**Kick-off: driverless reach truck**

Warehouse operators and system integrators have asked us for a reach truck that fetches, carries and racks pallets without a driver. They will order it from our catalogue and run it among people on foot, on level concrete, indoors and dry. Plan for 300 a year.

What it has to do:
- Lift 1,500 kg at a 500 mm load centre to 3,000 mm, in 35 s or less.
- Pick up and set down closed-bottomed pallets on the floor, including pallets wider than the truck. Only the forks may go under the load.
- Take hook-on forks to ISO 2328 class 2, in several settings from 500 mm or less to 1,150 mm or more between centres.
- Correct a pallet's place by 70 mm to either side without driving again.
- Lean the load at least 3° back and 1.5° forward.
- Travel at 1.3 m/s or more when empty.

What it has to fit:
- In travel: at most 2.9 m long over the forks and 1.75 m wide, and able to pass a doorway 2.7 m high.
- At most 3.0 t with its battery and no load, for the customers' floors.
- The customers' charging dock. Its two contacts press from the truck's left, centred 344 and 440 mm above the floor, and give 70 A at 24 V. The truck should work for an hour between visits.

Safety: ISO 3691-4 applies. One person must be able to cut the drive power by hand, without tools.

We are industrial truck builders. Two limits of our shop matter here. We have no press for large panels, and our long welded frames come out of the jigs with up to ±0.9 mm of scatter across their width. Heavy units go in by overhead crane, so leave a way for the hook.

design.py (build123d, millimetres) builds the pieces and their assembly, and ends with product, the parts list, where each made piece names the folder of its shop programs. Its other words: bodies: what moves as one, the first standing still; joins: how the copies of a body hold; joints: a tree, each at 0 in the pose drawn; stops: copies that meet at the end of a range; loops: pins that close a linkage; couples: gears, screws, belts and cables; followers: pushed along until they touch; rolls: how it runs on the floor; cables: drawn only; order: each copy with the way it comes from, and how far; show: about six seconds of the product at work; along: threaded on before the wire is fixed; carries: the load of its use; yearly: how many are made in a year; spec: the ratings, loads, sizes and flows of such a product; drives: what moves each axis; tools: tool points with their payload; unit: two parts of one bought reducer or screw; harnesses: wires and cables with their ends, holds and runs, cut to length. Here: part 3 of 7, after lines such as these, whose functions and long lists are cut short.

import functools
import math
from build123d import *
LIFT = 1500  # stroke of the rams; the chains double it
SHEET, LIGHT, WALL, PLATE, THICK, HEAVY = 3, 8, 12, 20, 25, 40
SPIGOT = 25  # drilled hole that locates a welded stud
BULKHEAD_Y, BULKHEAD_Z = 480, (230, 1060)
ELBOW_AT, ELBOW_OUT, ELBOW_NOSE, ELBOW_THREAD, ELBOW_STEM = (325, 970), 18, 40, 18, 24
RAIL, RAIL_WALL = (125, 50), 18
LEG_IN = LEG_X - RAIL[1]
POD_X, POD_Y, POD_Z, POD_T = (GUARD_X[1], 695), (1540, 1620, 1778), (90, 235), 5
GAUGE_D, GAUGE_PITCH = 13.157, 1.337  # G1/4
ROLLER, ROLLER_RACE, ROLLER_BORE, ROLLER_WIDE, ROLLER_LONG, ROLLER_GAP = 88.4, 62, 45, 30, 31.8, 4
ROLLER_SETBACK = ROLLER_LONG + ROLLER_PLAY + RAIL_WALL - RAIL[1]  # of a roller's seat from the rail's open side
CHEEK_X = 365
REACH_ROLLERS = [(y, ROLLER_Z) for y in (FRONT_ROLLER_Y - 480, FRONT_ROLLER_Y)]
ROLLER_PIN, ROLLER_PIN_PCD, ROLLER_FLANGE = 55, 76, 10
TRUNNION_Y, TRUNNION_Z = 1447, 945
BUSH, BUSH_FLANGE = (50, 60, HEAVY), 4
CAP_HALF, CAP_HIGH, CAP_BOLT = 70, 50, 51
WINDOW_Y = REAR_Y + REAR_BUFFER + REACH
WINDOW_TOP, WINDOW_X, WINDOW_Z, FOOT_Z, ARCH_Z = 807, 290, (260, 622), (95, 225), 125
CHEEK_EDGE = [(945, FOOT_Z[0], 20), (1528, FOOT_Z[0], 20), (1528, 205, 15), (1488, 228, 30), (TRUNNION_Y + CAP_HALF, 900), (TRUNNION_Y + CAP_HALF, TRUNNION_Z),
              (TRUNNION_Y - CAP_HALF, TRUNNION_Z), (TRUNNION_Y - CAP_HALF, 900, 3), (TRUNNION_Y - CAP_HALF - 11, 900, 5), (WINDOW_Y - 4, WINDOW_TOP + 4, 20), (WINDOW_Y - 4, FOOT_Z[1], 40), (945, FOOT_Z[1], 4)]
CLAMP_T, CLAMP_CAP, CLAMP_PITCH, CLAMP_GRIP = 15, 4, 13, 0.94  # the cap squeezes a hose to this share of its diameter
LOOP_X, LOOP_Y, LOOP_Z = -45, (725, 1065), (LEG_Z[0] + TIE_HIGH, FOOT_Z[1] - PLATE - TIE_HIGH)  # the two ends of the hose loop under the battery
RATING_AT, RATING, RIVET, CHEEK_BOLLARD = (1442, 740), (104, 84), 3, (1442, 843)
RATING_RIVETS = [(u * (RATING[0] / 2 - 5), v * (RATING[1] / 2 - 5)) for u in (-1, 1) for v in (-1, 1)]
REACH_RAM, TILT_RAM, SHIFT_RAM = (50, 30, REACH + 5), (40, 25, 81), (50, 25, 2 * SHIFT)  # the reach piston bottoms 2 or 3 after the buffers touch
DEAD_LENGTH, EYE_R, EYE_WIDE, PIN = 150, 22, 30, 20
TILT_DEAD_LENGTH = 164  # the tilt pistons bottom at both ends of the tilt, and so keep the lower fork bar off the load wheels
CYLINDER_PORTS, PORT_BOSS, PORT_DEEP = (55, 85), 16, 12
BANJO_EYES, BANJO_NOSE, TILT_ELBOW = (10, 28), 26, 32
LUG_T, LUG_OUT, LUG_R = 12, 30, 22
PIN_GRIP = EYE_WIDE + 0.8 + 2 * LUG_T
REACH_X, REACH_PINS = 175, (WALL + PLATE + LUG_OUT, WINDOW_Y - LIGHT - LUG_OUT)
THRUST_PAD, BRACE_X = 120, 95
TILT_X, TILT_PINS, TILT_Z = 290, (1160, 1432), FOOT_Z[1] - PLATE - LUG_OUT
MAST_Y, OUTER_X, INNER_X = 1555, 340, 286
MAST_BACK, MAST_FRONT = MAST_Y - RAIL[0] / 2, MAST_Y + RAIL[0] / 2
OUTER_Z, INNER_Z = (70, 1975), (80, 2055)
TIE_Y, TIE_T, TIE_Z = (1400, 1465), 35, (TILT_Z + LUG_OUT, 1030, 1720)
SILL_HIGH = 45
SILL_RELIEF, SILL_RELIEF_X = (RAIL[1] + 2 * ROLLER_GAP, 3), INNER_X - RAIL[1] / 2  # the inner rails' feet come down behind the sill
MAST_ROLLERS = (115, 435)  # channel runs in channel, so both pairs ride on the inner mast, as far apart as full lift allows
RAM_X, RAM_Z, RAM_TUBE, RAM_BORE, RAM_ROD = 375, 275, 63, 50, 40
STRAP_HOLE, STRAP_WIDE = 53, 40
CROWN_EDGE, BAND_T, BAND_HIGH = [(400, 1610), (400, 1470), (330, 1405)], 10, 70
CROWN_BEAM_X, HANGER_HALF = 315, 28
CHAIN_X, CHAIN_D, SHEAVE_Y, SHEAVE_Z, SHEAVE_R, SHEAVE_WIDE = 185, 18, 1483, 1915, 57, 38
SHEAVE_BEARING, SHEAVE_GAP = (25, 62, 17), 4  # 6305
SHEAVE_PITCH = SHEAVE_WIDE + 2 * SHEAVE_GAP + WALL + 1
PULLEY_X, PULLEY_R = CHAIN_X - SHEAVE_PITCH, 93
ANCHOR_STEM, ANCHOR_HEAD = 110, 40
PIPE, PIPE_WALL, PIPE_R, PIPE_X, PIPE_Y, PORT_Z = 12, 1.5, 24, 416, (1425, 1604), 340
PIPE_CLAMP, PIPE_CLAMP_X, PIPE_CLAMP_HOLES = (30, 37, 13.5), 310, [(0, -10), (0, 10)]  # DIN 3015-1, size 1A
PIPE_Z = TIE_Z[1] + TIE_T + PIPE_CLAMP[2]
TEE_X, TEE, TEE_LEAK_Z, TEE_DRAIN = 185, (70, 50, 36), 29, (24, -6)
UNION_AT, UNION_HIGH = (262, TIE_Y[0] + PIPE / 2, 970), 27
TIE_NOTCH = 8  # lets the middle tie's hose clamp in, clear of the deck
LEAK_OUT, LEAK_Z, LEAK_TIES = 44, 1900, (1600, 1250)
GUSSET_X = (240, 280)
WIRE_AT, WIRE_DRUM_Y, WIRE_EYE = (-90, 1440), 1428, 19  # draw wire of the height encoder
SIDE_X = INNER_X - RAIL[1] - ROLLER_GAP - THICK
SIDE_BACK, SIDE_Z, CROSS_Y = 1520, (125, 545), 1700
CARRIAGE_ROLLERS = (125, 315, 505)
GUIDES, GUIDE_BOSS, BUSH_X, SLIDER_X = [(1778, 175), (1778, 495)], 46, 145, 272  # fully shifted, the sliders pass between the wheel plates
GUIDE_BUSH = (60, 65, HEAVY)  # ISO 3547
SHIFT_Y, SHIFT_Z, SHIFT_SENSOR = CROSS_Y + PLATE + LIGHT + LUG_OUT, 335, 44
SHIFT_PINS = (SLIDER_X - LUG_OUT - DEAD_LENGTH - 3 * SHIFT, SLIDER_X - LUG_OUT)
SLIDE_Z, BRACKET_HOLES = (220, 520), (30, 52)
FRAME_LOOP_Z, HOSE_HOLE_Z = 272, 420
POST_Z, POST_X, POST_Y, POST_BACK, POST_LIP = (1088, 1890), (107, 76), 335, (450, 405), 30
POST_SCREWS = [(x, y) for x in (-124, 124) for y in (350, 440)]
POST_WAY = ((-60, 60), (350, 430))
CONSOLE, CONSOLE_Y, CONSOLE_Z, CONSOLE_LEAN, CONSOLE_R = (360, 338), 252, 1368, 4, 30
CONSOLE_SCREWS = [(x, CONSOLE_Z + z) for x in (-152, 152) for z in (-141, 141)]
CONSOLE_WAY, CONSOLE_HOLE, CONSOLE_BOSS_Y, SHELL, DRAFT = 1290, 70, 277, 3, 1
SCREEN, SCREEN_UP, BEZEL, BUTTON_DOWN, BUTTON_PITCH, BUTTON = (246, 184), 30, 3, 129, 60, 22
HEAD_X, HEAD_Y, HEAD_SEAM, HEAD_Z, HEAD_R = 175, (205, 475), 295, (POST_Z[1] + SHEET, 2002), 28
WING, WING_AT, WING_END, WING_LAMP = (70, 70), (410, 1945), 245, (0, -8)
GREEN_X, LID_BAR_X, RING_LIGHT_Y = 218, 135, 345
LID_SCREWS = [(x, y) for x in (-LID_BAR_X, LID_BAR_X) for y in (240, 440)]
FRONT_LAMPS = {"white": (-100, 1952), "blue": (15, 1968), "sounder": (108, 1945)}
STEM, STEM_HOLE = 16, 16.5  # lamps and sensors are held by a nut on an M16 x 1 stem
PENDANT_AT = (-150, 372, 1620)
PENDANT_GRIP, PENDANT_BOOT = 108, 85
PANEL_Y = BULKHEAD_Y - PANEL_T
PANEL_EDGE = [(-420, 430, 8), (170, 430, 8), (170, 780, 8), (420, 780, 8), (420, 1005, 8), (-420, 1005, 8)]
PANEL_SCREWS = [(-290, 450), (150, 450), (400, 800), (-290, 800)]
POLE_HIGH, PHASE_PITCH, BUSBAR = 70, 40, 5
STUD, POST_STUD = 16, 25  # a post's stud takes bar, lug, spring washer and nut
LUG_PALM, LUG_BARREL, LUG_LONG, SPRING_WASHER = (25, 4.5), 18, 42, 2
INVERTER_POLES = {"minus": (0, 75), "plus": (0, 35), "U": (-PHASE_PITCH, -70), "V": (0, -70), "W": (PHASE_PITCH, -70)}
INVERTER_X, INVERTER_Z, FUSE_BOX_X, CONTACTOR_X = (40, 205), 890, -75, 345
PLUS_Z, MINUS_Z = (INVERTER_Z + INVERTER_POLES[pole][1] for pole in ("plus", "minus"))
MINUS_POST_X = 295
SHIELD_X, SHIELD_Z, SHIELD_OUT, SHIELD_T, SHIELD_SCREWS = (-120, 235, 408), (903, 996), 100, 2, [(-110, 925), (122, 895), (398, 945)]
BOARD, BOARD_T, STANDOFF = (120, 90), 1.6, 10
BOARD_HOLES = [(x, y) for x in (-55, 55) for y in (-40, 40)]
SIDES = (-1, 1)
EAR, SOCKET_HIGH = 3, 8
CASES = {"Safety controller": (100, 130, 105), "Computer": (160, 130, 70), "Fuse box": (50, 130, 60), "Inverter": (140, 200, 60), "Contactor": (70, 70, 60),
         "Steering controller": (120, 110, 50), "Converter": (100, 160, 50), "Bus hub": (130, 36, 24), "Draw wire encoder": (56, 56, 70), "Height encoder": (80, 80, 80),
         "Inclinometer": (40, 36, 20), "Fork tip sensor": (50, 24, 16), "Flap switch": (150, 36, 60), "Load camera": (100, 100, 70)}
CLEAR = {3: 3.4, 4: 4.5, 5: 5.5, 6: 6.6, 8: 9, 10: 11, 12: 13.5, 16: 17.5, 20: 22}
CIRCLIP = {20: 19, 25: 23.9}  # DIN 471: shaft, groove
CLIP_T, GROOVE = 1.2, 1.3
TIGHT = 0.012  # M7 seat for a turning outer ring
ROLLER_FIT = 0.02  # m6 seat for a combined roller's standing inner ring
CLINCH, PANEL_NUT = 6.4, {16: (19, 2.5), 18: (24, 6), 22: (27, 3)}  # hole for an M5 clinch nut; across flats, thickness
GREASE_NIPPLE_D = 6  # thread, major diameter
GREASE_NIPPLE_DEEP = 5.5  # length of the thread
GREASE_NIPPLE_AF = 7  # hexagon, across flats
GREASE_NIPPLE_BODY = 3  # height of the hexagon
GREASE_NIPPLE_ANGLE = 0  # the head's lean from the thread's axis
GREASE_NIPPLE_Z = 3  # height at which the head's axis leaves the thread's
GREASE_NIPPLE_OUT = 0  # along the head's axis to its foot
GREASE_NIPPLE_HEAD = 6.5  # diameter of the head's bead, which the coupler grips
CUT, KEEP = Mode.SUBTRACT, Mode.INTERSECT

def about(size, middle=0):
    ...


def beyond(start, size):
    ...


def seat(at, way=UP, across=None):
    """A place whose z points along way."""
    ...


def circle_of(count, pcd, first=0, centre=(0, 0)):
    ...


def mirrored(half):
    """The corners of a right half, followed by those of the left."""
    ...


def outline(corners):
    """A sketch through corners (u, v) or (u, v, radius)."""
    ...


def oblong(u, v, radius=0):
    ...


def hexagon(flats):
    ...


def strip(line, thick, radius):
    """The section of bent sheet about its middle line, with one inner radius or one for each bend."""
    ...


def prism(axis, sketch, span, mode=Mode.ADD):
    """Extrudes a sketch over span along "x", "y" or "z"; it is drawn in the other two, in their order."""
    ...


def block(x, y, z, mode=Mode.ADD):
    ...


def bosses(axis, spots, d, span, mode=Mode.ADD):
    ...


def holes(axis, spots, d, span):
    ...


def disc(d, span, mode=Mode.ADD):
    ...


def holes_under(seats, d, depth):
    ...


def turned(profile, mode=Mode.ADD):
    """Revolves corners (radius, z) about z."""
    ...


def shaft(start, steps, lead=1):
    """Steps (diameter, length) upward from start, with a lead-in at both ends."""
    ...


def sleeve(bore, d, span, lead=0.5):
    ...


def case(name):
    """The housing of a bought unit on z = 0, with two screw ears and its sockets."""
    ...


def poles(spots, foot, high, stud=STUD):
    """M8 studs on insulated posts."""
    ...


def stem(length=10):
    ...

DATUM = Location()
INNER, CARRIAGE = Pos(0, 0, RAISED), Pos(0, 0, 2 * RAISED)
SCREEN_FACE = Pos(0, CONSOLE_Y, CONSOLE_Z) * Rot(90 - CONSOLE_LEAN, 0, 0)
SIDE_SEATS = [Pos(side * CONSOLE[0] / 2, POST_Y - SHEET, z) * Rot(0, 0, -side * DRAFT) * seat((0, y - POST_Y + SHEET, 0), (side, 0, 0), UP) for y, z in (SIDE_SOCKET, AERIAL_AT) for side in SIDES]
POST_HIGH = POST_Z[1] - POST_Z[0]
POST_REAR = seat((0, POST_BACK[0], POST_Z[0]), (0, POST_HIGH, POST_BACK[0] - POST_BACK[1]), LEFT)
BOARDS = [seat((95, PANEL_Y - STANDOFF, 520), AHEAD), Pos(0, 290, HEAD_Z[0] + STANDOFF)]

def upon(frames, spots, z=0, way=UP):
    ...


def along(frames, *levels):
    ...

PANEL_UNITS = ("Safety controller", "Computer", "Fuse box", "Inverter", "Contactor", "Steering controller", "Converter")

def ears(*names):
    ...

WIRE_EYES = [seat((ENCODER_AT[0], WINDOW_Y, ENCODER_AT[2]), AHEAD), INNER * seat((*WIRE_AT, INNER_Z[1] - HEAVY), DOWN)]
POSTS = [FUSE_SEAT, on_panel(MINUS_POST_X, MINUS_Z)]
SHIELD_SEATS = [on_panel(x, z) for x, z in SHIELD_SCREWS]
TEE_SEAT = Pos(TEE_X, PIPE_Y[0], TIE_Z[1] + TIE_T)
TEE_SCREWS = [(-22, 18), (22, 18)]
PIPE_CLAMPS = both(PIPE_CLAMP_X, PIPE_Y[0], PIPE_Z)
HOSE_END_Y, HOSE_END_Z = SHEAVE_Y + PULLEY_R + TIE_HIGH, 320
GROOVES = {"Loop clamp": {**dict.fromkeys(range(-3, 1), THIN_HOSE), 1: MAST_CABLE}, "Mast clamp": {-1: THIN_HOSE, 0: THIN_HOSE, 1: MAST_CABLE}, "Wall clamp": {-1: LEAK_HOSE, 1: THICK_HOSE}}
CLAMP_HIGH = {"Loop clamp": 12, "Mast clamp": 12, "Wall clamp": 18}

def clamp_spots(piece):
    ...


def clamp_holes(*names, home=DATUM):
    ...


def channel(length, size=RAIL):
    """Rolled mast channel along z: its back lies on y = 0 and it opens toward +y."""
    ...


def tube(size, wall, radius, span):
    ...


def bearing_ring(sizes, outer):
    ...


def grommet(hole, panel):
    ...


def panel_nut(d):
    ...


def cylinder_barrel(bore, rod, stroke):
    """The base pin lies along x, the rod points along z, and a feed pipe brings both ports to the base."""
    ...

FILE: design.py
def cylinder_rod(bore, rod, stroke, dead=DEAD_LENGTH):
    """Drawn from its pin back to the piston."""
    with BuildPart() as piece:
        shaft(40 - stroke - dead, [(bore - 0.1, 25), (rod - 0.1, stroke + dead - 79)])
        bosses("x", [(0, 0)], 2 * EYE_R, about(EYE_WIDE))
        holes("x", [(0, 0)], PIN, about(EYE_WIDE))
    return piece.part


def make_reach_barrel():
    return cylinder_barrel(*REACH_RAM)


def make_reach_rod():
    return cylinder_rod(*REACH_RAM)


def make_tilt_barrel():
    plain, face = cylinder_barrel(*TILT_RAM), TILT_RAM[0] / 2 + PORT_BOSS
    with BuildPart() as barrel:
        add(plain)
        holes("y", [(0, z) for z in CYLINDER_PORTS], GAUGE_D, (face - PORT_DEEP, face))
    return barrel.part


def make_tilt_banjo():
    """One eye takes the hose from the valve, the other the hose on to the right cylinder."""
    eyes, top = [(0, z) for z in BANJO_EYES], sum(BANJO_EYES)
    with BuildPart() as banjo:
        shaft(2 - PORT_DEEP, [(GAUGE_D, PORT_DEEP - 2), (20, top)], 0.6)
        prism("z", hexagon(19), beyond(top, 5))
        bosses("x", eyes, 12, (0, BANJO_NOSE))
        disc(6, (-PORT_DEEP, top - 5), CUT)
        holes("x", eyes, 4, (0, BANJO_NOSE))
    return banjo.part


def make_tilt_elbow():
    outlet, top = [(0, TILT_ELBOW)], TILT_ELBOW + BANJO_EYES[0]
    with BuildPart() as elbow:
        shaft(2 - PORT_DEEP, [(GAUGE_D, PORT_DEEP - 2), (20, top)], 0.6)
        prism("z", hexagon(19), beyond(top, 5))
        bosses("x", outlet, 12, (-BANJO_NOSE, 0))
        disc(6, (-PORT_DEEP, top - 5), CUT)
        holes("x", outlet, 4, (-BANJO_NOSE, 0))
    return elbow.part


def make_tilt_rod():
    return cylinder_rod(*TILT_RAM, TILT_DEAD_LENGTH)


def make_shift_barrel():
    """The neck of its stroke sensor reaches through the carriage plate."""
    plain = cylinder_barrel(*SHIFT_RAM)
    with BuildPart() as barrel:
        add(plain)
        bosses("y", [(0, SHIFT_SENSOR)], 16, (CROSS_Y - SHIFT_Y - SOCKET_HIGH, -SHIFT_RAM[0] / 2 - 2))
    return barrel.part


def make_shift_rod():
    return cylinder_rod(*SHIFT_RAM)


def make_clevis_lug():
    with BuildPart() as lug:
        prism("z", outline([(LUG_OUT, LUG_R), (-LUG_R, LUG_R, LUG_R - 1), (-LUG_R, -LUG_R, LUG_R - 1), (LUG_OUT, -LUG_R)]), (0, LUG_T))
        disc(PIN, (0, LUG_T), CUT)
    return lug.part


def make_cylinder_pin():
    with BuildPart() as pin:
        shaft(-4, [(PIN + 7, 4), (PIN - 0.2, PIN_GRIP + 0.2), (CIRCLIP[PIN], GROOVE), (PIN - 0.2, 4)])
    return pin.part


def circlip(d):
    with BuildPart() as clip:
        disc(d + 6, (0, CLIP_T))
        block((0, d / 2 + 4.5), about(10), (0, CLIP_T))
        disc(CIRCLIP[d] - 0.08, (0, CLIP_T), CUT)
        block((0, d), about(2), (0, CLIP_T), CUT)
    return clip.part


def make_pin_circlip():
    return circlip(PIN)


# ---------------------------------------------------------------- electrical panel

def make_panel():
    with BuildPart() as panel:
        prism("y", outline(PANEL_EDGE), (PANEL_Y, BULKHEAD_Y))
        holes("y", PANEL_SCREWS, CLEAR[8], (PANEL_Y, BULKHEAD_Y))
        holes_under(ears(*PANEL_UNITS), 5, PLATE)
        holes_under(upon(BOARDS[:1], BOARD_HOLES), 3, PLATE)
        holes_under(POSTS, 6, PLATE)
        holes_under(SHIELD_SEATS, 5, PLATE)
    return panel.part


def cased(name, spots=()):
    with BuildPart() as unit:
        case(name)
        if spots:
            poles(spots, CASES[name][2], POLE_HIGH)
    return unit.part


def make_safety_controller():
    return cased("Safety controller")


def make_computer():
    wide, long, high = CASES["Computer"]
    with BuildPart() as computer:
        case("Computer")
        with Locations((0, long / 2, high / 2 + 5)), GridLocations(10, 0, 14, 1):
            Box(5, 16, high, mode=CUT)  # fins
    return computer.part


def make_fuse_box():
    return cased("Fuse box", [(0, 0), (0, MINUS_Z - PLUS_Z)])


def make_inverter():
    return cased("Inverter", INVERTER_POLES.values())


def make_contactor():
    return cased("Contactor", [(-20, 15), (20, 15)])


def make_fuse_post():
    with BuildPart() as post:
        poles([(0, 0)], 0, POLE_HIGH, POST_STUD)
        disc(6, (-7, 0))
    return post.part


def link_bar(xs, thick):
    with BuildPart() as bar:
        prism("z", oblong((xs[0] - 13, xs[-1] + 13), about(25), 4), (0, thick))
        holes("z", [(x, 0) for x in xs], CLEAR[8], (0, thick))
    return bar.part


def make_main_fuse():
    with BuildPart() as fuse:
        add(link_bar((0, 60), BUSBAR))
        block(about(28, 30), about(22), (0, 12))
    return fuse.part


def make_plus_bar():
    return link_bar((FUSE_BOX_X, *INVERTER_X, CONTACTOR_X - 20), BUSBAR)


def make_minus_bar():
    return link_bar((FUSE_BOX_X, *INVERTER_X, MINUS_POST_X), BUSBAR)


def make_battery_lug():
    wide, thick = LUG_PALM
    with BuildPart() as lug:
        prism("z", oblong(about(wide), (-wide / 2, 20), 6), (0, thick))
        bosses("y", [(0, LUG_BARREL / 2 + 0.5)], LUG_BARREL, (15, LUG_LONG))
        disc(8.4, (0, thick), CUT)
    return lug.part


def make_spring_washer():
    with BuildPart() as washer:  # pressed flat
        sleeve(8.4, 18, (0, SPRING_WASHER), 0.2)
    return washer.part


def make_bar_shield():
    """Keeps tools off the bars, the fuse and their studs; its roof ends where the battery leads come down."""
    y, (left, roof, right), (low, high) = PANEL_Y - SHIELD_OUT, SHIELD_X, SHIELD_Z
    tab, span = SHIELD_SCREWS[1], (y - SHIELD_T, y)
    with BuildPart() as shield:
        prism("x", strip([(y - SHIELD_T / 2, low), (y - SHIELD_T / 2, high), (y + 55, high)], SHIELD_T, 16), (left, roof))
        prism("y", outline([(roof, low), (right, low, 5), (right, high + 14, 5), (roof + 6, high + 14, 5), (roof + 6, high - 22), (roof, high - 22)]), span)
        prism("y", oblong(about(24, tab[0]), about(28, tab[1]), 5), span)
        holes("y", SHIELD_SCREWS, CLEAR[5], span)
    return shield.part


def make_shield_pillar():
    return pillar(10, SHIELD_OUT)


def pillar(flats, long):
    with BuildPart() as standoff:
        prism("z", hexagon(flats), (0, long))
        disc(5, (-7, 0))
        disc(5, (long - 12, long), CUT)
    return standoff.part


def make_steering_controller():
    return cased("Steering controller")


def make_converter():
    return cased("Converter")


def make_output_board():
    """Eight switched 24 V outputs on the CAN bus: one board for the valves, one for the lamps."""
    with BuildPart() as board:
        block(about(BOARD[0]), about(BOARD[1]), (0, BOARD_T))
        holes("z", BOARD_HOLES, 3.2, (0, BOARD_T))
    return board.part


def make_standoff():
    with BuildPart() as standoff:
        prism("z", hexagon(5.5), (-STANDOFF, 0))
        disc(3, (-STANDOFF - 3, -STANDOFF))
        disc(3, (-7, 0), CUT)
    return standoff.part


# ---------------------------------------------------------------- post, console and head

def make_post_shelf():
    span = beyond(BULKHEAD_Z[1], PLATE)
    with BuildPart() as shelf:
        prism("z", oblong(about(290), (POST_Y - 20, BULKHEAD_Y + 2 * PLATE), 10), span)
        prism("z", oblong(*POST_WAY, 15), span, CUT)
        holes("z", POST_SCREWS, 8, span)
    return shelf.part


def make_post_foot():
    span = (POST_Z[0] - LIGHT, POST_Z[0])
    with BuildPart() as foot:
        prism("z", oblong(about(280), (POST_Y - 12, POST_BACK[0] + 12), 10), span)
        prism("z", oblong(*POST_WAY, 15), span, CUT)
        holes("z", POST_SCREWS, CLEAR[8], span)
    return foot.part


def post_half(rise):
    return POST_X[0] + (POST_X[1] - POST_X[0]) * rise / POST_HIGH


def post_body(inset):
    with BuildPart() as body:
        prism("y", outline(mirrored([(x - inset, z) for x, z in zip(POST_X, POST_Z)])), (POST_Y + inset, POST_BACK[0] + 10))
        split(bisect_by=Plane(POST_REAR).offset(-inset), keep=Keep.BOTTOM)
        fillet([e for e in body.edges() if e.length > POST_HIGH / 2], 2 * SHEET - inset)
    return body.part


def post_cover_screws():
    return [(side * (post_half(rise) - 20), rise) for rise in (70, 420, 770) for side in SIDES]


def make_post():
    opening = outline(mirrored([(post_half(rise) - POST_LIP, rise) for rise in (-10, POST_HIGH + 10)]))
    with BuildPart() as post:
        add(post_body(0))
        add(post_body(SHEET), mode=CUT)
        extrude(POST_REAR * opening, amount=2 * SHEET, both=True, mode=CUT)
        holes_under(upon([POST_REAR], post_cover_screws(), 1), CLINCH, 2 * SHEET)
        holes("y", [(0, CONSOLE_WAY)], CONSOLE_HOLE, beyond(POST_Y, SHEET))
    return post.part


def make_post_nut():
    with BuildPart() as nut:
        disc(CLINCH, (-0.9, 0))
        disc(8.7, (0, 2))
        disc(5, (-0.9, 2), CUT)
    return nut.part


def make_post_cover():
    with BuildPart() as cover:
        prism("z", outline(mirrored([(post_half(rise) - 7, rise, 3) for rise in (40, POST_HIGH - 6)])), (0, 2))
        holes("z", post_cover_screws(), CLEAR[5], (0, 2))
    return cover.part


def console_outline(inset=0):
    return oblong(about(CONSOLE[0] - 2 * inset), about(CONSOLE[1] - 2 * inset, CONSOLE_Z), CONSOLE_R - inset)


def console_body(inset):
    with BuildPart() as body:
        extrude(Plane.XZ.offset(SHEET - POST_Y) * console_outline(inset), amount=POST_Y - CONSOLE_Y + 30, taper=DRAFT)
        split(bisect_by=Plane(SCREEN_FACE).offset(-inset), keep=Keep.BOTTOM)
        fillet(body.faces().sort_by(Axis.Y)[0].edges(), 14 - inset)
        bezel = oblong(about(SCREEN[0] + 52 - 2 * inset), about(SCREEN[1] + 48 - 2 * inset), 14 - inset)
        extrude(SCREEN_FACE * Pos(0, SCREEN_UP, -inset) * bezel, amount=BEZEL, taper=20)
    return body.part


def console_shell():
    screen, tops = SCREEN_FACE * Pos(0, SCREEN_UP, 0), Plane.XZ.offset(-CONSOLE_BOSS_Y)
    with BuildPart() as console:
        add(console_body(0))
        add(console_body(SHELL), mode=CUT)
        for x, z in CONSOLE_SCREWS:
            long = CONSOLE_BOSS_Y - CONSOLE_Y - SHELL - (z - CONSOLE_Z) * math.tan(math.radians(CONSOLE_LEAN))
            flare = long * math.tan(math.radians(0.6 * DRAFT))
            with Locations(tops * Pos(x, z)):
                Cone(5.5, 5.5 + flare, long + 1, align=(Align.CENTER, Align.CENTER, Align.MIN))
                Cone(3, 3 - flare, long, align=(Align.CENTER, Align.CENTER, Align.MIN), mode=CUT)
        through = (CONSOLE_Y - 30, CONSOLE_BOSS_Y)
        prism("y", oblong(about(SCREEN[0]), about(SCREEN[1], screen.position.Z), 2), through, CUT)
        holes("y", [(at.position.X, at.position.Z) for at in upon([SCREEN_FACE], button_spots())], BUTTON + 0.8, through)
    return console.part


def make_console():
    with BuildPart() as console:
        add(console_shell())
        holes_under(along(SIDE_SEATS, 1), STEM_HOLE, 2 * SHELL)
    return console.part


def button_spots():
    return [(k * BUTTON_PITCH, -BUTTON_DOWN) for k in range(-2, 3)]


def make_console_insert():
    with BuildPart() as insert:
        disc(6, (-8, 0))
        disc(5, (-8, 0), CUT)
    return insert.part


def make_console_pillar():
    return pillar(8, POST_Y - SHEET - CONSOLE_BOSS_Y)


def make_console_back():
    span = (POST_Y - SHEET, POST_Y)
    with BuildPart() as back:
        prism("y", console_outline(), span)
        holes("y", CONSOLE_SCREWS, CLEAR[5], span)
        holes("y", [(0, CONSOLE_WAY)], CONSOLE_HOLE, span)
    return back.part


def make_post_grommet():
    return grommet(CONSOLE_HOLE, 2 * SHEET)


def make_touch_screen():
    with BuildPart() as screen:
        block(about(SCREEN[0] + 30), about(SCREEN[1] + 26), (-20, 0))
        prism("z", oblong(about(SCREEN[0] - 1), about(SCREEN[1] - 1), 2), (0, SHELL))
    return screen.part


def make_button_row():
    with BuildPart() as row:
        block(about(4 * BUTTON_PITCH + 36), about(34, -BUTTON_DOWN), (-16, 0))
        bosses("z", button_spots(), BUTTON, (0, SHELL + 3))
        bosses("z", button_spots(), BUTTON - 7, (0, SHELL + 6))
    return row.part


def make_pendant_socket():
    with BuildPart() as socket:
        shaft(-12, [(STEM, 12), (34, 4), (24, 14)], 0.5)
    return socket.part


def make_socket_cap():
    """Hangs open on its tether."""
    with BuildPart() as cap:
        disc(30, (4, 5.5))
        block((-50, 0), about(5), (4, 5.5))
        bosses("z", [(-54, 0)], 27, (4, 15))
        holes("z", [(-54, 0)], 23, (4, 13))
        disc(24, (4, 5.5), CUT)
    return cap.part


def make_key_switch():
    with BuildPart() as switch:
        shaft(-12, [(STEM, 12), (32, 5), (24, 10)], 0.5)
        prism("y", oblong(about(20), (12, 36), 6), about(3))
    return switch.part


def make_aerial():
    with BuildPart() as aerial:
        shaft(-12, [(STEM, 12), (21, 4), (13, 22)], 0.5)
        bosses("x", [(0, 18)], 11, (0, 170))
    return aerial.part


def make_panel_nut():
    return panel_nut(STEM)


def make_pendant_holder():
    root = -PENDANT_AT[0] - post_half(PENDANT_AT[2] - POD_T - POST_Z[0])
    with BuildPart() as holder:
        prism("z", outline([(root, 30), (-32, 30, 12), (-32, -30, 12), (root, -30)]), (-POD_T, 0))
        prism("z", oblong(about(43), about(45), 10), (-POD_T, 0), CUT)
        block((-40, 0), about(20), (-POD_T, 0), CUT)  # lets the lead out
    return holder.part


def make_pendant():
    with BuildPart() as pendant:
        prism("y", outline([(-48, 0, 5), (42, 0, 5), (32, 98, 8), (-68, 80, 5)]), about(82))
        loft([Pos(0, 0, z) * oblong(about(wide), about(wide + 2), 10) for z, wide in ((-PENDANT_GRIP, 30), (-40, 42), (0, 42))], ruled=True)
    return pendant.part


def make_pendant_boot():
    with BuildPart() as boot:
        shaft(-PENDANT_GRIP - PENDANT_BOOT, [*(step for k in range(8) for step in ((13 + k / 2, 4), (9, 4))), (18, PENDANT_BOOT - 64)], 0.5)
    return boot.part


def pendant_face():
    return Pos(*PENDANT_AT) * seat((-58, 0, 40), (-4, 0, -1))


def make_pendant_keys():
    with BuildPart() as keys:
        prism("z", oblong(about(74), about(70), 4), (0, 1.5))
        for x in about(34):
            block(about(17, x), about(15, 17), (1.5, 5))
        bosses("z", [(-17, -15)], 16, (1.5, 4))
        bosses("z", [(x, y) for x in about(63) for y in about(59)], 5, (1.5, 2.5))  # screw heads
    return keys.part


def make_pendant_stop():
    with BuildPart() as stop:
        shaft(0, [(16, 6), (27, 10)], 2)
    return stop.part


def head_outline():
    return oblong(about(2 * HEAD_X), HEAD_Y, HEAD_R)


def make_head_floor():
    with BuildPart() as floor:
        prism("z", head_outline(), (POST_Z[1], HEAD_Z[0]))
        prism("z", oblong(POST_WAY[0], (POST_Y + 10, POST_BACK[1] - 8), 12), (POST_Z[1], HEAD_Z[0]), CUT)
        holes_under(upon(BOARDS[1:], BOARD_HOLES), 3, PLATE)
    return floor.part


def head_band(y):
    prism("z", strip(mirrored([(HEAD_X - SHEET / 2, HEAD_SEAM), (HEAD_X - SHEET / 2, y)]), SHEET, HEAD_R - SHEET), HEAD_Z)

def make_head_front():
    with BuildPart() as front:
        head_band(HEAD_Y[0] + SHEET / 2)
        holes("y", FRONT_LAMPS.values(), STEM_HOLE, beyond(HEAD_Y[0], SHEET))
    return front.part


def make_head_back():
    with BuildPart() as back:
        head_band(HEAD_Y[1] - SHEET / 2)
        holes("x", [WING_AT], 60, about(2 * HEAD_X))
    return back.part


def make_head_wing():
    with BuildPart() as wing:
        tube(WING, SHEET, 8, about(WING_END - HEAD_X))
        holes("x", [(0, GREEN_X - (HEAD_X + WING_END) / 2)], STEM_HOLE, (-WING[0], 0))
    return wing.part


def make_wing_end():
    with BuildPart() as end:
        prism("z", oblong(about(WING[0]), about(WING[1]), 8), about(SHEET))
        holes("z", [WING_LAMP], STEM_HOLE, about(SHEET))
    return end.part


def make_lid_bar():
    span = (HEAD_Z[1] - LIGHT, HEAD_Z[1])
    with BuildPart() as bar:
        block(about(20), (HEAD_Y[0] + SHEET, HEAD_Y[1] - SHEET), span)
        holes("z", [(0, y) for _, y in LID_SCREWS[:2]], 5, span)
    return bar.part


def make_head_lid():
    span = beyond(HEAD_Z[1], SHEET)
    with BuildPart() as lid:
        prism("z", head_outline(), span)
        holes("z", LID_SCREWS, CLEAR[5], span)
        holes("z", [(0, RING_LIGHT_Y)], STEM_HOLE, span)
    return lid.part


def make_navigation_camera():
    with BuildPart() as camera:
        turned([(0, 0), (55, 0), (55, 14), (80, 18), (80, 32, 5), (30, 32), (24, 24), (14, 24), (14, 30), (0, 30)])
        stem()
    return camera.part


def make_line_projector():
    """A bullet on a ball foot, aimed down toward +x."""
    with BuildPart() as bullet:
        turned([(0, -14), (19, -14, 14), (23, 24), (19, 26), (12, 34, 15), (0, 34)])
    with BuildPart() as lamp:
        shaft(-10, [(STEM, 10), (30, 4), (20, 14)], 0.5)
        add(Pos(0, 0, 24) * Rot(0, 25, 0) * bullet.part)
    return lamp.part


def dome_lamp(d, high):
    with BuildPart() as lamp:
        turned([(0, 0), (d / 2, 0), (d / 2, 5), (d / 2 - 3, 5), (d / 2 - 3, high, high - 7), (0, high)])
        stem()
    return lamp.part


def make_turn_lamp():
    return dome_lamp(52, 24)


def make_status_lamp():
    return dome_lamp(36, 14)


def make_sounder():
    with BuildPart() as sounder:
        shaft(-10, [(STEM, 10), (70, 9)])
        holes("z", [(0, 0), *circle_of(6, 24), *circle_of(12, 48)], 7, (5, 9))
    return sounder.part


# ---------------------------------------------------------------- reach carriage

def cap_bolts():
    return [(HEAVY / 2, y) for y in about(2 * CAP_BOLT, TRUNNION_Y)]


def make_cheek():
    with BuildPart() as cheek:
        prism("x", outline(CHEEK_EDGE), (0, HEAVY))
        holes("x", [(TRUNNION_Y, TRUNNION_Z)], BUSH[1], (0, HEAVY))
        holes("x", REACH_ROLLERS, ROLLER_PIN, (0, HEAVY))
        holes("x", [spot for centre in REACH_ROLLERS for spot in circle_of(3, ROLLER_PIN_PCD, 0, centre)], 8, (0, HEAVY))
        holes("z", cap_bolts(), 16, (TRUNNION_Z - 42, TRUNNION_Z))
        holes("x", [CHEEK_BOLLARD], SPIGOT, (0, HEAVY))
        for face in (0, HEAVY):
            holes("x", [(RATING_AT[0] + y, RATING_AT[1] + z) for y, z in RATING_RIVETS], RIVET - 0.1, about(16, face))
    return cheek.part


def make_trunnion_cap():
    with BuildPart() as cap:
        block((0, HEAVY), about(2 * CAP_HALF, TRUNNION_Y), beyond(TRUNNION_Z, CAP_HIGH))
        holes("x", [(TRUNNION_Y, TRUNNION_Z)], BUSH[1], (0, HEAVY))
        holes("z", cap_bolts(), CLEAR[16], beyond(TRUNNION_Z, CAP_HIGH))
        holes("z", [(HEAVY / 2, TRUNNION_Y)], 6, beyond(TRUNNION_Z, CAP_HIGH))
    return cap.part


def make_grease_nipple():
    lean = math.radians(GREASE_NIPPLE_ANGLE)
    along = (math.sin(lean), 0, math.cos(lean))
    with BuildPart() as nipple:
        Cylinder(GREASE_NIPPLE_D / 2, GREASE_NIPPLE_DEEP, align=(Align.CENTER, Align.CENTER, Align.MAX))
        chamfer(nipple.edges().group_by(Axis.Z)[0], 0.6)
        with BuildSketch():
            RegularPolygon(GREASE_NIPPLE_AF / 2, 6, major_radius=False, rotation=30)  # a flat faces +x
        extrude(amount=GREASE_NIPPLE_BODY)
        with BuildSketch(Plane(origin=(0, 0, GREASE_NIPPLE_Z), x_dir=(along[2], 0, -along[0]), z_dir=(0, -1, 0))):  # half the head
            f = GREASE_NIPPLE_OUT
            Polygon((0, 0), (3, 0), (3, f), (2.45, f + 1.4), (2.45, f + 2.8), (GREASE_NIPPLE_HEAD / 2, f + 3.8), (GREASE_NIPPLE_HEAD / 2, f + 4.9), (1.6, f + 7.5), (0, f + 7.5), align=None)
        revolve(axis=Axis((0, 0, GREASE_NIPPLE_Z), along))
        with Locations(Plane(origin=(0, 0, GREASE_NIPPLE_Z), x_dir=(along[2], 0, -along[0]), z_dir=along).offset(GREASE_NIPPLE_OUT + 7.5)):
            Cylinder(1, 1, mode=Mode.SUBTRACT)
            with Locations((0, 0, -0.9)):
                Sphere(0.9)  # the ball that closes it
        with Locations((0, 0, -GREASE_NIPPLE_DEEP)):
            Cylinder(1.25, GREASE_NIPPLE_DEEP + GREASE_NIPPLE_Z, align=(Align.CENTER, Align.CENTER, Align.MIN), mode=Mode.SUBTRACT)
    return nipple.part


def make_bush():
    with BuildPart() as bush:
        sleeve(GUIDE_BUSH[0], GUIDE_BUSH[1] + 0.06, (0, GUIDE_BUSH[2]), 0.6)
    return bush.part


def make_trunnion_bush():
    a, b = BUSH[0] / 2, BUSH[1] / 2
    with BuildPart() as bush:
        turned([(a + 0.8, -BUSH_FLANGE), (b + 6.5, -BUSH_FLANGE), (b + 7, 0.5 - BUSH_FLANGE), (b + 7, 0), (b, 0), (b, BUSH[2] - 0.8), (b - 0.8, BUSH[2]), (a + 0.8, BUSH[2]), (a, BUSH[2] - 0.8), (a, 0.8 - BUSH_FLANGE)])
        revolve(Plane.XZ * oblong((b - 1.5, b), about(6, BUSH[2] / 2)), Axis.Z, mode=CUT)  # leads the grease round to the unloaded side
        holes("x", [(0, BUSH[2] / 2)], 3.5, (-b, 0))
    return bush.part


def make_window_plate():
    span = beyond(WINDOW_Y, PLATE)
    with BuildPart() as plate:
        prism("y", outline(mirrored([(CHEEK_X, FOOT_Z[0]), (CHEEK_X, WINDOW_TOP, 20)])), span)
        prism("y", oblong(about(2 * WINDOW_X), WINDOW_Z, 30), span, CUT)
        for side in SIDES:
            prism("y", oblong(about(60, side * TILT_X), (0, FOOT_Z[1] - PLATE - 1), 29), span, CUT)
        prism("y", oblong(about(160), about(44, LOOP_Z[1]), 12), span, CUT)
        prism("y", oblong(about(230), (0, ARCH_Z), 12), span, CUT)
        clamp_holes("window 0", "window 1", "window 2")
        holes_under(WIRE_EYES[:1], 6, PLATE)
    return plate.part


def make_foot_brace():
    """Its right arm runs on to the window plate, and takes the reach cylinder's thrust into the cheek"""
    back, waist, arm, left = 950, LOOP_Y[1] + 15, TILT_PINS[0] + 32, 42 - TILT_X
    with BuildPart() as brace:
        prism("z", outline([(CHEEK_X, back), (CHEEK_X, WINDOW_Y), (BRACE_X, WINDOW_Y), (BRACE_X, waist, 40), (left, waist, 40), (left, arm, 10), (-CHEEK_X, arm), (-CHEEK_X, back)]),
              (FOOT_Z[1] - PLATE, FOOT_Z[1]))
        clamp_holes("loop head")
    return brace.part


def make_thrust_pad():
    with BuildPart() as pad:  # doubles the window plate from the cylinder's lugs up to the brace
        block(about(THRUST_PAD, REACH_X), (WINDOW_Y - LIGHT, WINDOW_Y), (FOOT_Z[0] + 10, FOOT_Z[1] - PLATE))
    return pad.part


def clamp_span(piece):
    (left, _), (right, _) = clamp_spots(piece)
    return left - 8, right + 8


def hose_clamp(piece):
    """The hoses and the cable are laid into its open grooves, and the cap is screwed down on them."""
    high = CLAMP_HIGH[piece]
    with BuildPart() as clamp:
        block(clamp_span(piece), about(CLAMP_T), (0, high))
        for groove, d in GROOVES[piece].items():
            x, z = groove_middle(piece, groove)
            holes("y", [(x, z)], d, about(CLAMP_T))
            block(about(d, x), about(CLAMP_T), (z, high), CUT)
        holes("z", clamp_spots(piece), CLEAR[5], (0, high))
    return clamp.part


def groove_middle(piece, groove):
    return groove * CLAMP_PITCH, round(CLAMP_HIGH[piece] - (CLAMP_GRIP - 0.5) * GROOVES[piece][groove], 1)


def clamp_cap(piece):
    with BuildPart() as cap:
        prism("z", oblong(clamp_span(piece), about(CLAMP_T), 2), (0, CLAMP_CAP))
        with Locations(*upon([DATUM], clamp_spots(piece), CLAMP_CAP)):
            CounterSinkHole(CLEAR[5] / 2, 5.65, counter_sink_angle=90)
    return cap.part


def make_loop_clamp():
    return hose_clamp("Loop clamp")


def make_mast_clamp():
    return hose_clamp("Mast clamp")


def make_wall_clamp():
    return hose_clamp("Wall clamp")


def make_long_clamp_cap():
    return clamp_cap("Loop clamp")


def make_short_clamp_cap():
    return clamp_cap("Mast clamp")


def make_rating_plate():
    with BuildPart() as plate:
        prism("z", oblong(about(RATING[0]), about(RATING[1]), 3), (0, 1))
        holes("z", RATING_RIVETS, CLEAR[RIVET], (0, 1))
    return plate.part


def make_plate_rivet():
    with BuildPart() as rivet:
        turned([(0, -6), (1.1, -6), (RIVET / 2 - 0.02, -5), (RIVET / 2 - 0.02, 0), (2.6, 0), (2.6, 1.8, 1.5), (0, 1.8)])
    return rivet.part


def make_roller_hub():
    with BuildPart() as hub:
        shaft(0, [(ROLLER_RACE - 0.05, ROLLER_WIDE)], 0.5)
        disc(40, (ROLLER_WIDE, ROLLER_LONG))  # side roller
        disc(ROLLER_BORE, (0, 21), CUT)
    return hub.part


def make_roller_ring():
    with BuildPart() as ring:
        sleeve(ROLLER_RACE, ROLLER, (0.3, ROLLER_WIDE), 1)
    return ring.part


def make_roller_pin():
    """Its tapered nose slides into the roller, which is then shut in between the shoulder and the rail's web."""
    shoulder, r = LEG_IN - ROLLER_SETBACK - CHEEK_X, (ROLLER_BORE - 0.03) / 2
    with BuildPart() as pin:
        shaft(-ROLLER_FLANGE, [(96, ROLLER_FLANGE), (ROLLER_PIN - 0.04, shoulder)])
        turned([(0, shoulder), (r, shoulder), (r, shoulder + 17), (r - 2, shoulder + 20.5), (0, shoulder + 20.5)])
        holes("z", circle_of(3, ROLLER_PIN_PCD), CLEAR[8], (-ROLLER_FLANGE, 0))
        holes("z", circle_of(3, ROLLER_PIN_PCD, 60), 8, (-ROLLER_FLANGE, 0))  # its screws jack it out here
    return pin.part


def make_roller_stub():
    """Its spigot is welded and dressed flush with the inner rail's web, on which the carriage's side rollers run"""
    with BuildPart() as stub:
        shaft(-RAIL_WALL, [(SPIGOT - 0.2, RAIL_WALL), (58, ROLLER_GAP - ROLLER_SETBACK), (ROLLER_BORE + ROLLER_FIT, 20)])
    return stub.part


# ---------------------------------------------------------------- outer mast

def rails(x, z, frame=DATUM):
    return [frame * Pos(side * x, MAST_Y, z) * Rot(0, 0, 90 * side) for side in SIDES]


def make_outer_rail():
    with BuildPart() as rail:
        channel(OUTER_Z[1] - OUTER_Z[0])
        holes("y", [(x, TIE_Z[2] + TIE_T / 2 - OUTER_Z[0]) for x in about(2 * STRAP_HOLE)], 8, (0, 20))
    return rail.part


def mast_tie():
    """A cross tie that stands back from the rails, clear of the inner mast."""
    arm = OUTER_X - RAIL[1] + 2
    prism("z", outline(mirrored([(OUTER_X, TIE_Y[0], 25), (OUTER_X, MAST_BACK), (arm, MAST_BACK), (arm, TIE_Y[1], 6)])), (0, TIE_T))


def make_lower_tie():
    with BuildPart() as tie:
        mast_tie()
    return tie.part


def make_middle_tie():
    drop = Pos(0, 0, -TIE_Z[1])
    with BuildPart() as tie:
        mast_tie()
        holes("z", [WIRE_AT], CLEAR[10], (0, TIE_T))
        holes_under([drop * at for at in ears("Bus hub")[:2] + ears("Inclinometer", "Height encoder")], 5, 16)
        holes_under([drop * at for at in upon([TEE_SEAT], TEE_SCREWS) + upon(PIPE_CLAMPS, PIPE_CLAMP_HOLES, -PIPE_CLAMP[2])], 6, 16)
        holes_under(upon([drop * TEE_SEAT], [TEE_DRAIN]), CLEAR[10], TIE_T)
        prism("z", oblong(about(84, PULLEY_X), about(2 * TIE_NOTCH, TIE_Y[0]), 5), (0, TIE_T), CUT)
        prism("z", oblong(about(PIPE + 8, UNION_AT[0]), about(2 * PIPE + 8, TIE_Y[0]), 9), (0, TIE_T), CUT)  # for the feed pipe
        clamp_holes("middle tie", home=Pos(0, 0, TIE_Z[1]))
    return tie.part


def make_upper_tie():
    with BuildPart() as tie:
        mast_tie()
        holes("z", [WIRE_AT], CLEAR[16], (0, TIE_T))  # the draw wire leans with the laden mast
        holes("z", [(side * CHAIN_X, SHEAVE_Y - SHEAVE_R) for side in SIDES], CLEAR[16], (0, TIE_T))
        clamp_holes("upper tie", home=Pos(0, 0, TIE_Z[2]))
    return tie.part


def make_tie_gusset():
    """The right one: bent round the tie's corner, and tapered toward the top."""
    foot, x, y = TIE_Z[2] + TIE_T, OUTER_X - LIGHT, TIE_Y[0] + LIGHT
    with BuildPart() as gusset:
        prism("z", strip([(x, MAST_BACK), (x, y), (GUSSET_X[0], y)], LIGHT, 18), (foot, OUTER_Z[1]))
        prism("y", outline([(GUSSET_X[0], foot), (GUSSET_X[1], OUTER_Z[1]), (GUSSET_X[0], OUTER_Z[1])]), about(LIGHT, y), CUT)
    return gusset.part


def make_left_tie_gusset():
    return make_tie_gusset().mirror(Plane.YZ)


def sill_blank():
    with BuildPart() as sill:
        block(about(2 * OUTER_X - 20), beyond(MAST_FRONT, PLATE), beyond(OUTER_Z[0], SILL_HIGH))
    return sill.part


def make_mast_sill():
    """Ties the rails' feet, and pushes the pallet scanner up as the forks come down."""
    blank, (wide, deep) = sill_blank(), SILL_RELIEF
    with BuildPart() as sill:
        add(blank)
        for side in SIDES:
            block(about(wide, side * SILL_RELIEF_X), beyond(MAST_FRONT, deep), beyond(OUTER_Z[0], SILL_HIGH), CUT)
    return sill.part


def make_trunnion_block():
    """Backs the rail's whole flange where the mast's bending is greatest, and runs out in a long toe."""
    toe, knee = TRUNNION_Z - 420, TRUNNION_Z - 110
    with BuildPart() as piece:
        prism("x", outline([(MAST_BACK - 10, toe), (MAST_BACK, toe), (MAST_BACK, TIE_Z[1]), (TIE_Y[0], TIE_Z[1]), (TIE_Y[0], TRUNNION_Z - 50, 30), (TRUNNION_Y, knee, 60)]), (0, RAIL[1]))
        holes("x", [(TRUNNION_Y, TRUNNION_Z)], SPIGOT, (0, RAIL[1]))
    return piece.part


def make_trunnion():
    with BuildPart() as trunnion:
        shaft(-20, [(SPIGOT - 0.2, 20), (74, CHEEK_X - OUTER_X - BUSH_FLANGE - 0.6), (BUSH[0] - 0.2, BUSH[2] + BUSH_FLANGE)])
    return trunnion.part


def make_lift_barrel():
    port = (0, PIPE_Y[1] - MAST_Y)
    with BuildPart() as barrel:
        shaft(0, [(RAM_TUBE, OUTER_Z[1] - RAM_Z - 40), (RAM_TUBE + 4, 40)])
        block(about(26), (0, port[1] + 13), (15, 42))
        bosses("z", [port], 22, (42, PORT_Z - RAM_Z))
        bosses("y", [(0, LEAK_Z - RAM_Z + 20)], 14, (-LEAK_OUT - 7, 0))  # elbow for the oil that leaks past the piston
        bosses("z", [(0, -LEAK_OUT)], 11, beyond(LEAK_Z - RAM_Z, 20))
        holes("z", [port], PIPE, (PORT_Z - RAM_Z - 12, PORT_Z - RAM_Z))
        holes("z", [port], 9, (24, PORT_Z - RAM_Z))
        holes("y", [(0, 28)], 8, (0, port[1]))
        disc(12, (0, 17), CUT)
        disc(20, (23, 50), CUT)
        disc(RAM_BORE, (50, LIFT + 110), CUT)
        disc(RAM_ROD, (50, OUTER_Z[1]), CUT)
    return barrel.part


def make_lift_rod():
    long = INNER_Z[1] - RAM_Z - 50
    with BuildPart() as rod:
        shaft(-long, [(RAM_BORE - 0.1, 60), (RAM_ROD - 0.1, long - 60)])
        disc(12, (-30, 0), CUT)
    return rod.part


def make_ram_seat():
    with BuildPart() as piece:
        prism("z", outline([(OUTER_X - RAM_X, -36), (30, -36, 20), (30, 36, 20), (OUTER_X - RAM_X, 36)]), (-THICK, 0))
        disc(CLEAR[12], (-THICK, 0), CUT)
    return piece.part


def make_ram_strap():
    """Leaves the ram 2 of play all round to line up with the inner mast."""
    r, out, half = RAM_TUBE / 2, RAM_X - OUTER_X, SHEET / 2
    with BuildPart() as strap:
        prism("z", strip(mirrored([(RAIL[0] / 2 + 2, -half), (r + 2 + half, -half), (r + 2 + half, -out - r - 2 - half)]), SHEET, (4.5, r, r, 4.5)), about(STRAP_WIDE))
        holes("y", [(x, 0) for x in about(2 * STRAP_HOLE)], CLEAR[8], (-SHEET, 0))
    return strap.part


def make_pipe_tee():
    level = PIPE_CLAMP[2]
    with BuildPart() as tee:
        prism("z", oblong(about(TEE[0]), about(TEE[1], 4), 4), (0, TEE[2]))
        for x in about(TEE[0]):
            holes("x", [(0, level)], PIPE, about(24, x))
        holes("x", [(0, level)], 8, about(TEE[0]))
        disc(PIPE, (TEE[2] - 12, TEE[2]), CUT)
        disc(9, (level - 5, TEE[2]), CUT)
        holes("z", TEE_SCREWS, CLEAR[6], (0, TEE[2]))
    return tee.part


def pipe_corners(side):
    """From a ram's foot up its front, round to its clamp on the middle tie, and into the tee."""
    rise = [(RAM_X, PORT_Z - 12), (RAM_X, 620), (PIPE_X, 690), (PIPE_X, PIPE_Z)]
    return [*((side * x, PIPE_Y[1], z) for x, z in rise), (side * PIPE_X, PIPE_Y[0], PIPE_Z), (TEE_X + side * (TEE[0] / 2 - 12), PIPE_Y[0], PIPE_Z)]


def feed_corners():
    (x, y, z), tee = UNION_AT, TIE_Z[1] + TIE_T + TEE[2]
    return [(x, y, z + UNION_HIGH - 12), (x, y, tee + 42), (TEE_X, PIPE_Y[0], tee + 42), (TEE_X, PIPE_Y[0], tee - 12)]


def oil_pipe(corners):
    with BuildPart() as pipe:
        with BuildLine():
            FilletPolyline(*corners, radius=PIPE_R)
        with BuildSketch(Plane(corners[0])):
            Circle(PIPE / 2)
            Circle(PIPE / 2 - PIPE_WALL, mode=CUT)
        sweep()
    return pipe.part


def make_left_oil_pipe():
    return oil_pipe(pipe_corners(-1))


def make_right_oil_pipe():
    return oil_pipe(pipe_corners(1))


def make_feed_pipe():
    return oil_pipe(feed_corners())


def make_pipe_union():
    with BuildPart() as union:
        disc(ELBOW_THREAD, (-ELBOW_STEM, UNION_HIGH))
        for span in ((0, 7), (UNION_HIGH - 15, UNION_HIGH)):
            prism("z", hexagon(22), span)
        disc(PIPE, (UNION_HIGH - 12, UNION_HIGH), CUT)
    return union.part


def make_union_bracket():
    """Takes the lift hose's pull off the feed pipe"""
    root, back = OUTER_X - RAIL[1] - UNION_AT[0], TIE_Y[0] - UNION_AT[1]
    with BuildPart() as bracket:
        prism("z", outline([(-20, -18, 12), (16, -18, 8), (root, back), (root, 30), (-20, 30, 12)]), (-LIGHT, 0))
        disc(ELBOW_THREAD + 0.5, (-LIGHT, 0), CUT)
    return bracket.part


def make_pipe_clamp():
    """One of a pair of halves."""
    wide, long, high = PIPE_CLAMP
    with BuildPart() as half:
        prism("z", oblong(about(wide), about(long), 3), (0, high))
        holes("x", [(0, 0)], PIPE - 0.04, about(wide))
        holes("z", PIPE_CLAMP_HOLES, CLEAR[6], (0, high))
    return half.part


def make_bus_hub():
    return cased("Bus hub")


def make_inclinometer():
    return cased("Inclinometer")


def make_draw_wire_encoder():
    return cased("Draw wire encoder")


def make_height_encoder():
    return cased("Height encoder")


def make_wire_eye():
    """A draw wire's snap hook goes into it"""
    with BuildPart() as eye:
        shaft(-12, [(6, 12), (12, 4)], 0.6)
        bosses("x", [(0, WIRE_EYE - 8)], 16, about(4))
        holes("x", [(0, WIRE_EYE - 8)], 8, about(4))
    return eye.part


# ---------------------------------------------------------------- inner mast

def make_inner_rail():
    with BuildPart() as rail:
        channel(INNER_Z[1] - INNER_Z[0])
        holes("y", [(0, z - INNER_Z[0]) for z in MAST_ROLLERS], SPIGOT, (0, RAIL_WALL))
    return rail.part


def make_inner_tie():
    with BuildPart() as tie:
        prism("y", oblong(about(2 * INNER_X - 20), beyond(INNER_Z[0] + 10, 110), 5), (MAST_BACK - PLATE, MAST_BACK))
    return tie.part


def make_crown_plate():
    span, rods = beyond(INNER_Z[1], PLATE), [(side * RAM_X, MAST_Y) for side in SIDES]
    (x, _), (_, knee), (heel, back) = CROWN_EDGE
    gap, half = INNER_X - RAIL[1] - 2, BAND_T / 2
    with BuildPart() as plate:
        prism("z", outline(mirrored([(heel + 2, back - half, 35), (x + half, knee - 2, 35), (x + half, MAST_FRONT + 5, 10), (gap, MAST_FRONT + 5, 3), (gap, SHEAVE_Y + 32, 10)])), span)
        with Locations(*((x, y, span[1]) for x, y in rods)):
            CounterSinkHole(CLEAR[12] / 2, 13.5, counter_sink_angle=90)
    return plate.part


def make_crown_band():
    foot = INNER_Z[1] - BAND_HIGH
    with BuildPart() as band:
        prism("z", strip(mirrored(CROWN_EDGE), BAND_T, 25), (foot, INNER_Z[1]))
        prism("y", outline(mirrored([(200, foot), (170, foot + 28, 15)])), about(30, CROWN_EDGE[2][1]), CUT)
    return band.part


def make_crown_beam():
    with BuildPart() as beam:  # carries the sheaves' pull out to the rams, above the band's notch
        prism("z", outline(mirrored([(CROWN_BEAM_X, CROWN_EDGE[2][1] + BAND_T / 2), (CROWN_BEAM_X, SHEAVE_Y - HANGER_HALF, 6)])), (INNER_Z[1] - HEAVY, INNER_Z[1]))
        holes_under([INNER.inverse() * WIRE_EYES[1]], 6, 16)
    return beam.part


def make_sheave_hanger():
    with BuildPart() as hanger:
        prism("x", outline(mirrored([(HANGER_HALF, -30, HANGER_HALF - 1), (HANGER_HALF, INNER_Z[1] - SHEAVE_Z)])), about(WALL))
        holes("x", [(0, 0)], SHEAVE_BEARING[0], about(WALL))
    return hanger.part


def flanged_wheel(tread, rim, flange, tight=TIGHT):
    """A shoulder between the bearings keeps the wheel on them."""
    seat_d, seat_long = SHEAVE_BEARING[1] - tight, SHEAVE_BEARING[2]
    face = SHEAVE_WIDE / 2
    half = [(seat_d / 2 - 3, face - seat_long), (seat_d / 2, face - seat_long), (seat_d / 2, face - 0.5), (seat_d / 2 + 0.5, face),
            (rim - 0.5, face), (rim, face - 0.5), (rim, face - flange), (tread, face - flange)]
    with BuildPart() as wheel:
        turned(half + [(r, -z) for r, z in reversed(half)])
    return wheel.part


def make_chain_sheave():
    """Tread and width between the flanges to ISO 4347, for leaf chain BL634"""
    return flanged_wheel(SHEAVE_R - CHAIN_D / 2, SHEAVE_R, 4)


def make_hose_pulley():
    return flanged_wheel(PULLEY_R - 6, PULLEY_R + 6, 4, 0.08)


def make_sheave_bearing_outer():
    return bearing_ring(SHEAVE_BEARING, True)


def make_sheave_bearing_inner():
    return bearing_ring(SHEAVE_BEARING, False)


def make_sheave_washer():
    with BuildPart() as washer:
        disc(SHEAVE_BEARING[0] + 9, (0, SHEAVE_GAP))
        disc(SHEAVE_BEARING[0] + 0.4, (0, SHEAVE_GAP), CUT)
    return washer.part


def sheave_pin(wheels):
    d = SHEAVE_BEARING[0]
    end = [(d - 0.02, 3), (CIRCLIP[d], GROOVE)]
    with BuildPart() as pin:
        shaft(-WALL / 2 - 0.2 - GROOVE - 3, [*end, (d - 0.02, wheels * SHEAVE_PITCH + WALL + 0.4), *end[::-1]])
    return pin.part


def make_short_sheave_pin():
    return sheave_pin(1)


def make_long_sheave_pin():
    return sheave_pin(2)


def make_sheave_circlip():
    return circlip(SHEAVE_BEARING[0])


def make_chain_anchor():
    with BuildPart() as anchor:
        shaft(-ANCHOR_STEM, [(16, ANCHOR_STEM + 2)])
        prism("x", outline(mirrored([(11, 0), (11, ANCHOR_HEAD, 9)])), about(26))
        bosses("x", [(0, ANCHOR_HEAD - 11)], 8, about(31))
    return anchor.part


# ---------------------------------------------------------------- fork carriage, frame and forks

def make_carriage_side():
    tail = CARRIAGE_ROLLERS[0] - 38  # reaches down behind the mast's sill
    with BuildPart() as side:
        prism("x", outline([(SIDE_BACK, tail, 15), (MAST_Y + 35, tail, 15), (MAST_FRONT - 10, SIDE_Z[0], 15), *((CROSS_Y + PLATE, z) for z in SIDE_Z), (SIDE_BACK, SIDE_Z[1], 15)]), (0, THICK))
        holes("x", [(MAST_Y, z) for z in CARRIAGE_ROLLERS], SPIGOT, (0, THICK))
    return side.part


def make_bush_lug():
    root, r = CROSS_Y + PLATE - GUIDES[0][0], GUIDE_BOSS
    with BuildPart() as lug:
        prism("z", outline([(root, -r), (r, -r, 30), (r, r, 30), (root, r)]), (0, HEAVY))
        disc(GUIDE_BUSH[1], (0, HEAVY), CUT)
    return lug.part


def make_shift_pad():
    with BuildPart() as pad:  # stands the cylinder off the carriage plate
        prism("z", oblong(about(52), about(PIN_GRIP + 14), 4), (0, LIGHT))
    return pad.part


def make_carriage_plate():
    span = beyond(CROSS_Y, PLATE)
    with BuildPart() as plate:
        block(about(2 * SIDE_X), span, SIDE_Z)
        prism("y", oblong(about(130), (0, SLIDE_Z[0] - 15), 15), span, CUT)
        holes("y", slide_screws(), 5, span)
        holes_under([CARRIAGE.inverse() * at for at in ears("Bus hub")[2:]], 5, 2 * PLATE)
        prism("y", oblong((-180, -80), about(44, FRAME_LOOP_Z), 12), span, CUT)
        holes("y", [(PULLEY_X - 4, HOSE_HOLE_Z)], 40, span)
        holes("y", [(SHIFT_PINS[0] + SHIFT_SENSOR, SHIFT_Z)], 28, span)
    return plate.part


def make_anchor_block():
    with BuildPart() as piece:
        block(about(2 * (SIDE_X - CHAIN_X)), (-20, 70), (0, THICK))
        disc(CLEAR[16], (0, THICK), CUT)
    return piece.part


def make_hose_bracket():
    x, y = PULLEY_X - 72, HOSE_END_Y + LIGHT / 2
    with BuildPart() as bracket:
        prism("z", strip([(x, CROSS_Y), (x, y), (PULLEY_X + 40, y)], LIGHT, 18), about(40, HOSE_END_Z))
        clamp_holes("hose bracket", home=CARRIAGE)
    return bracket.part
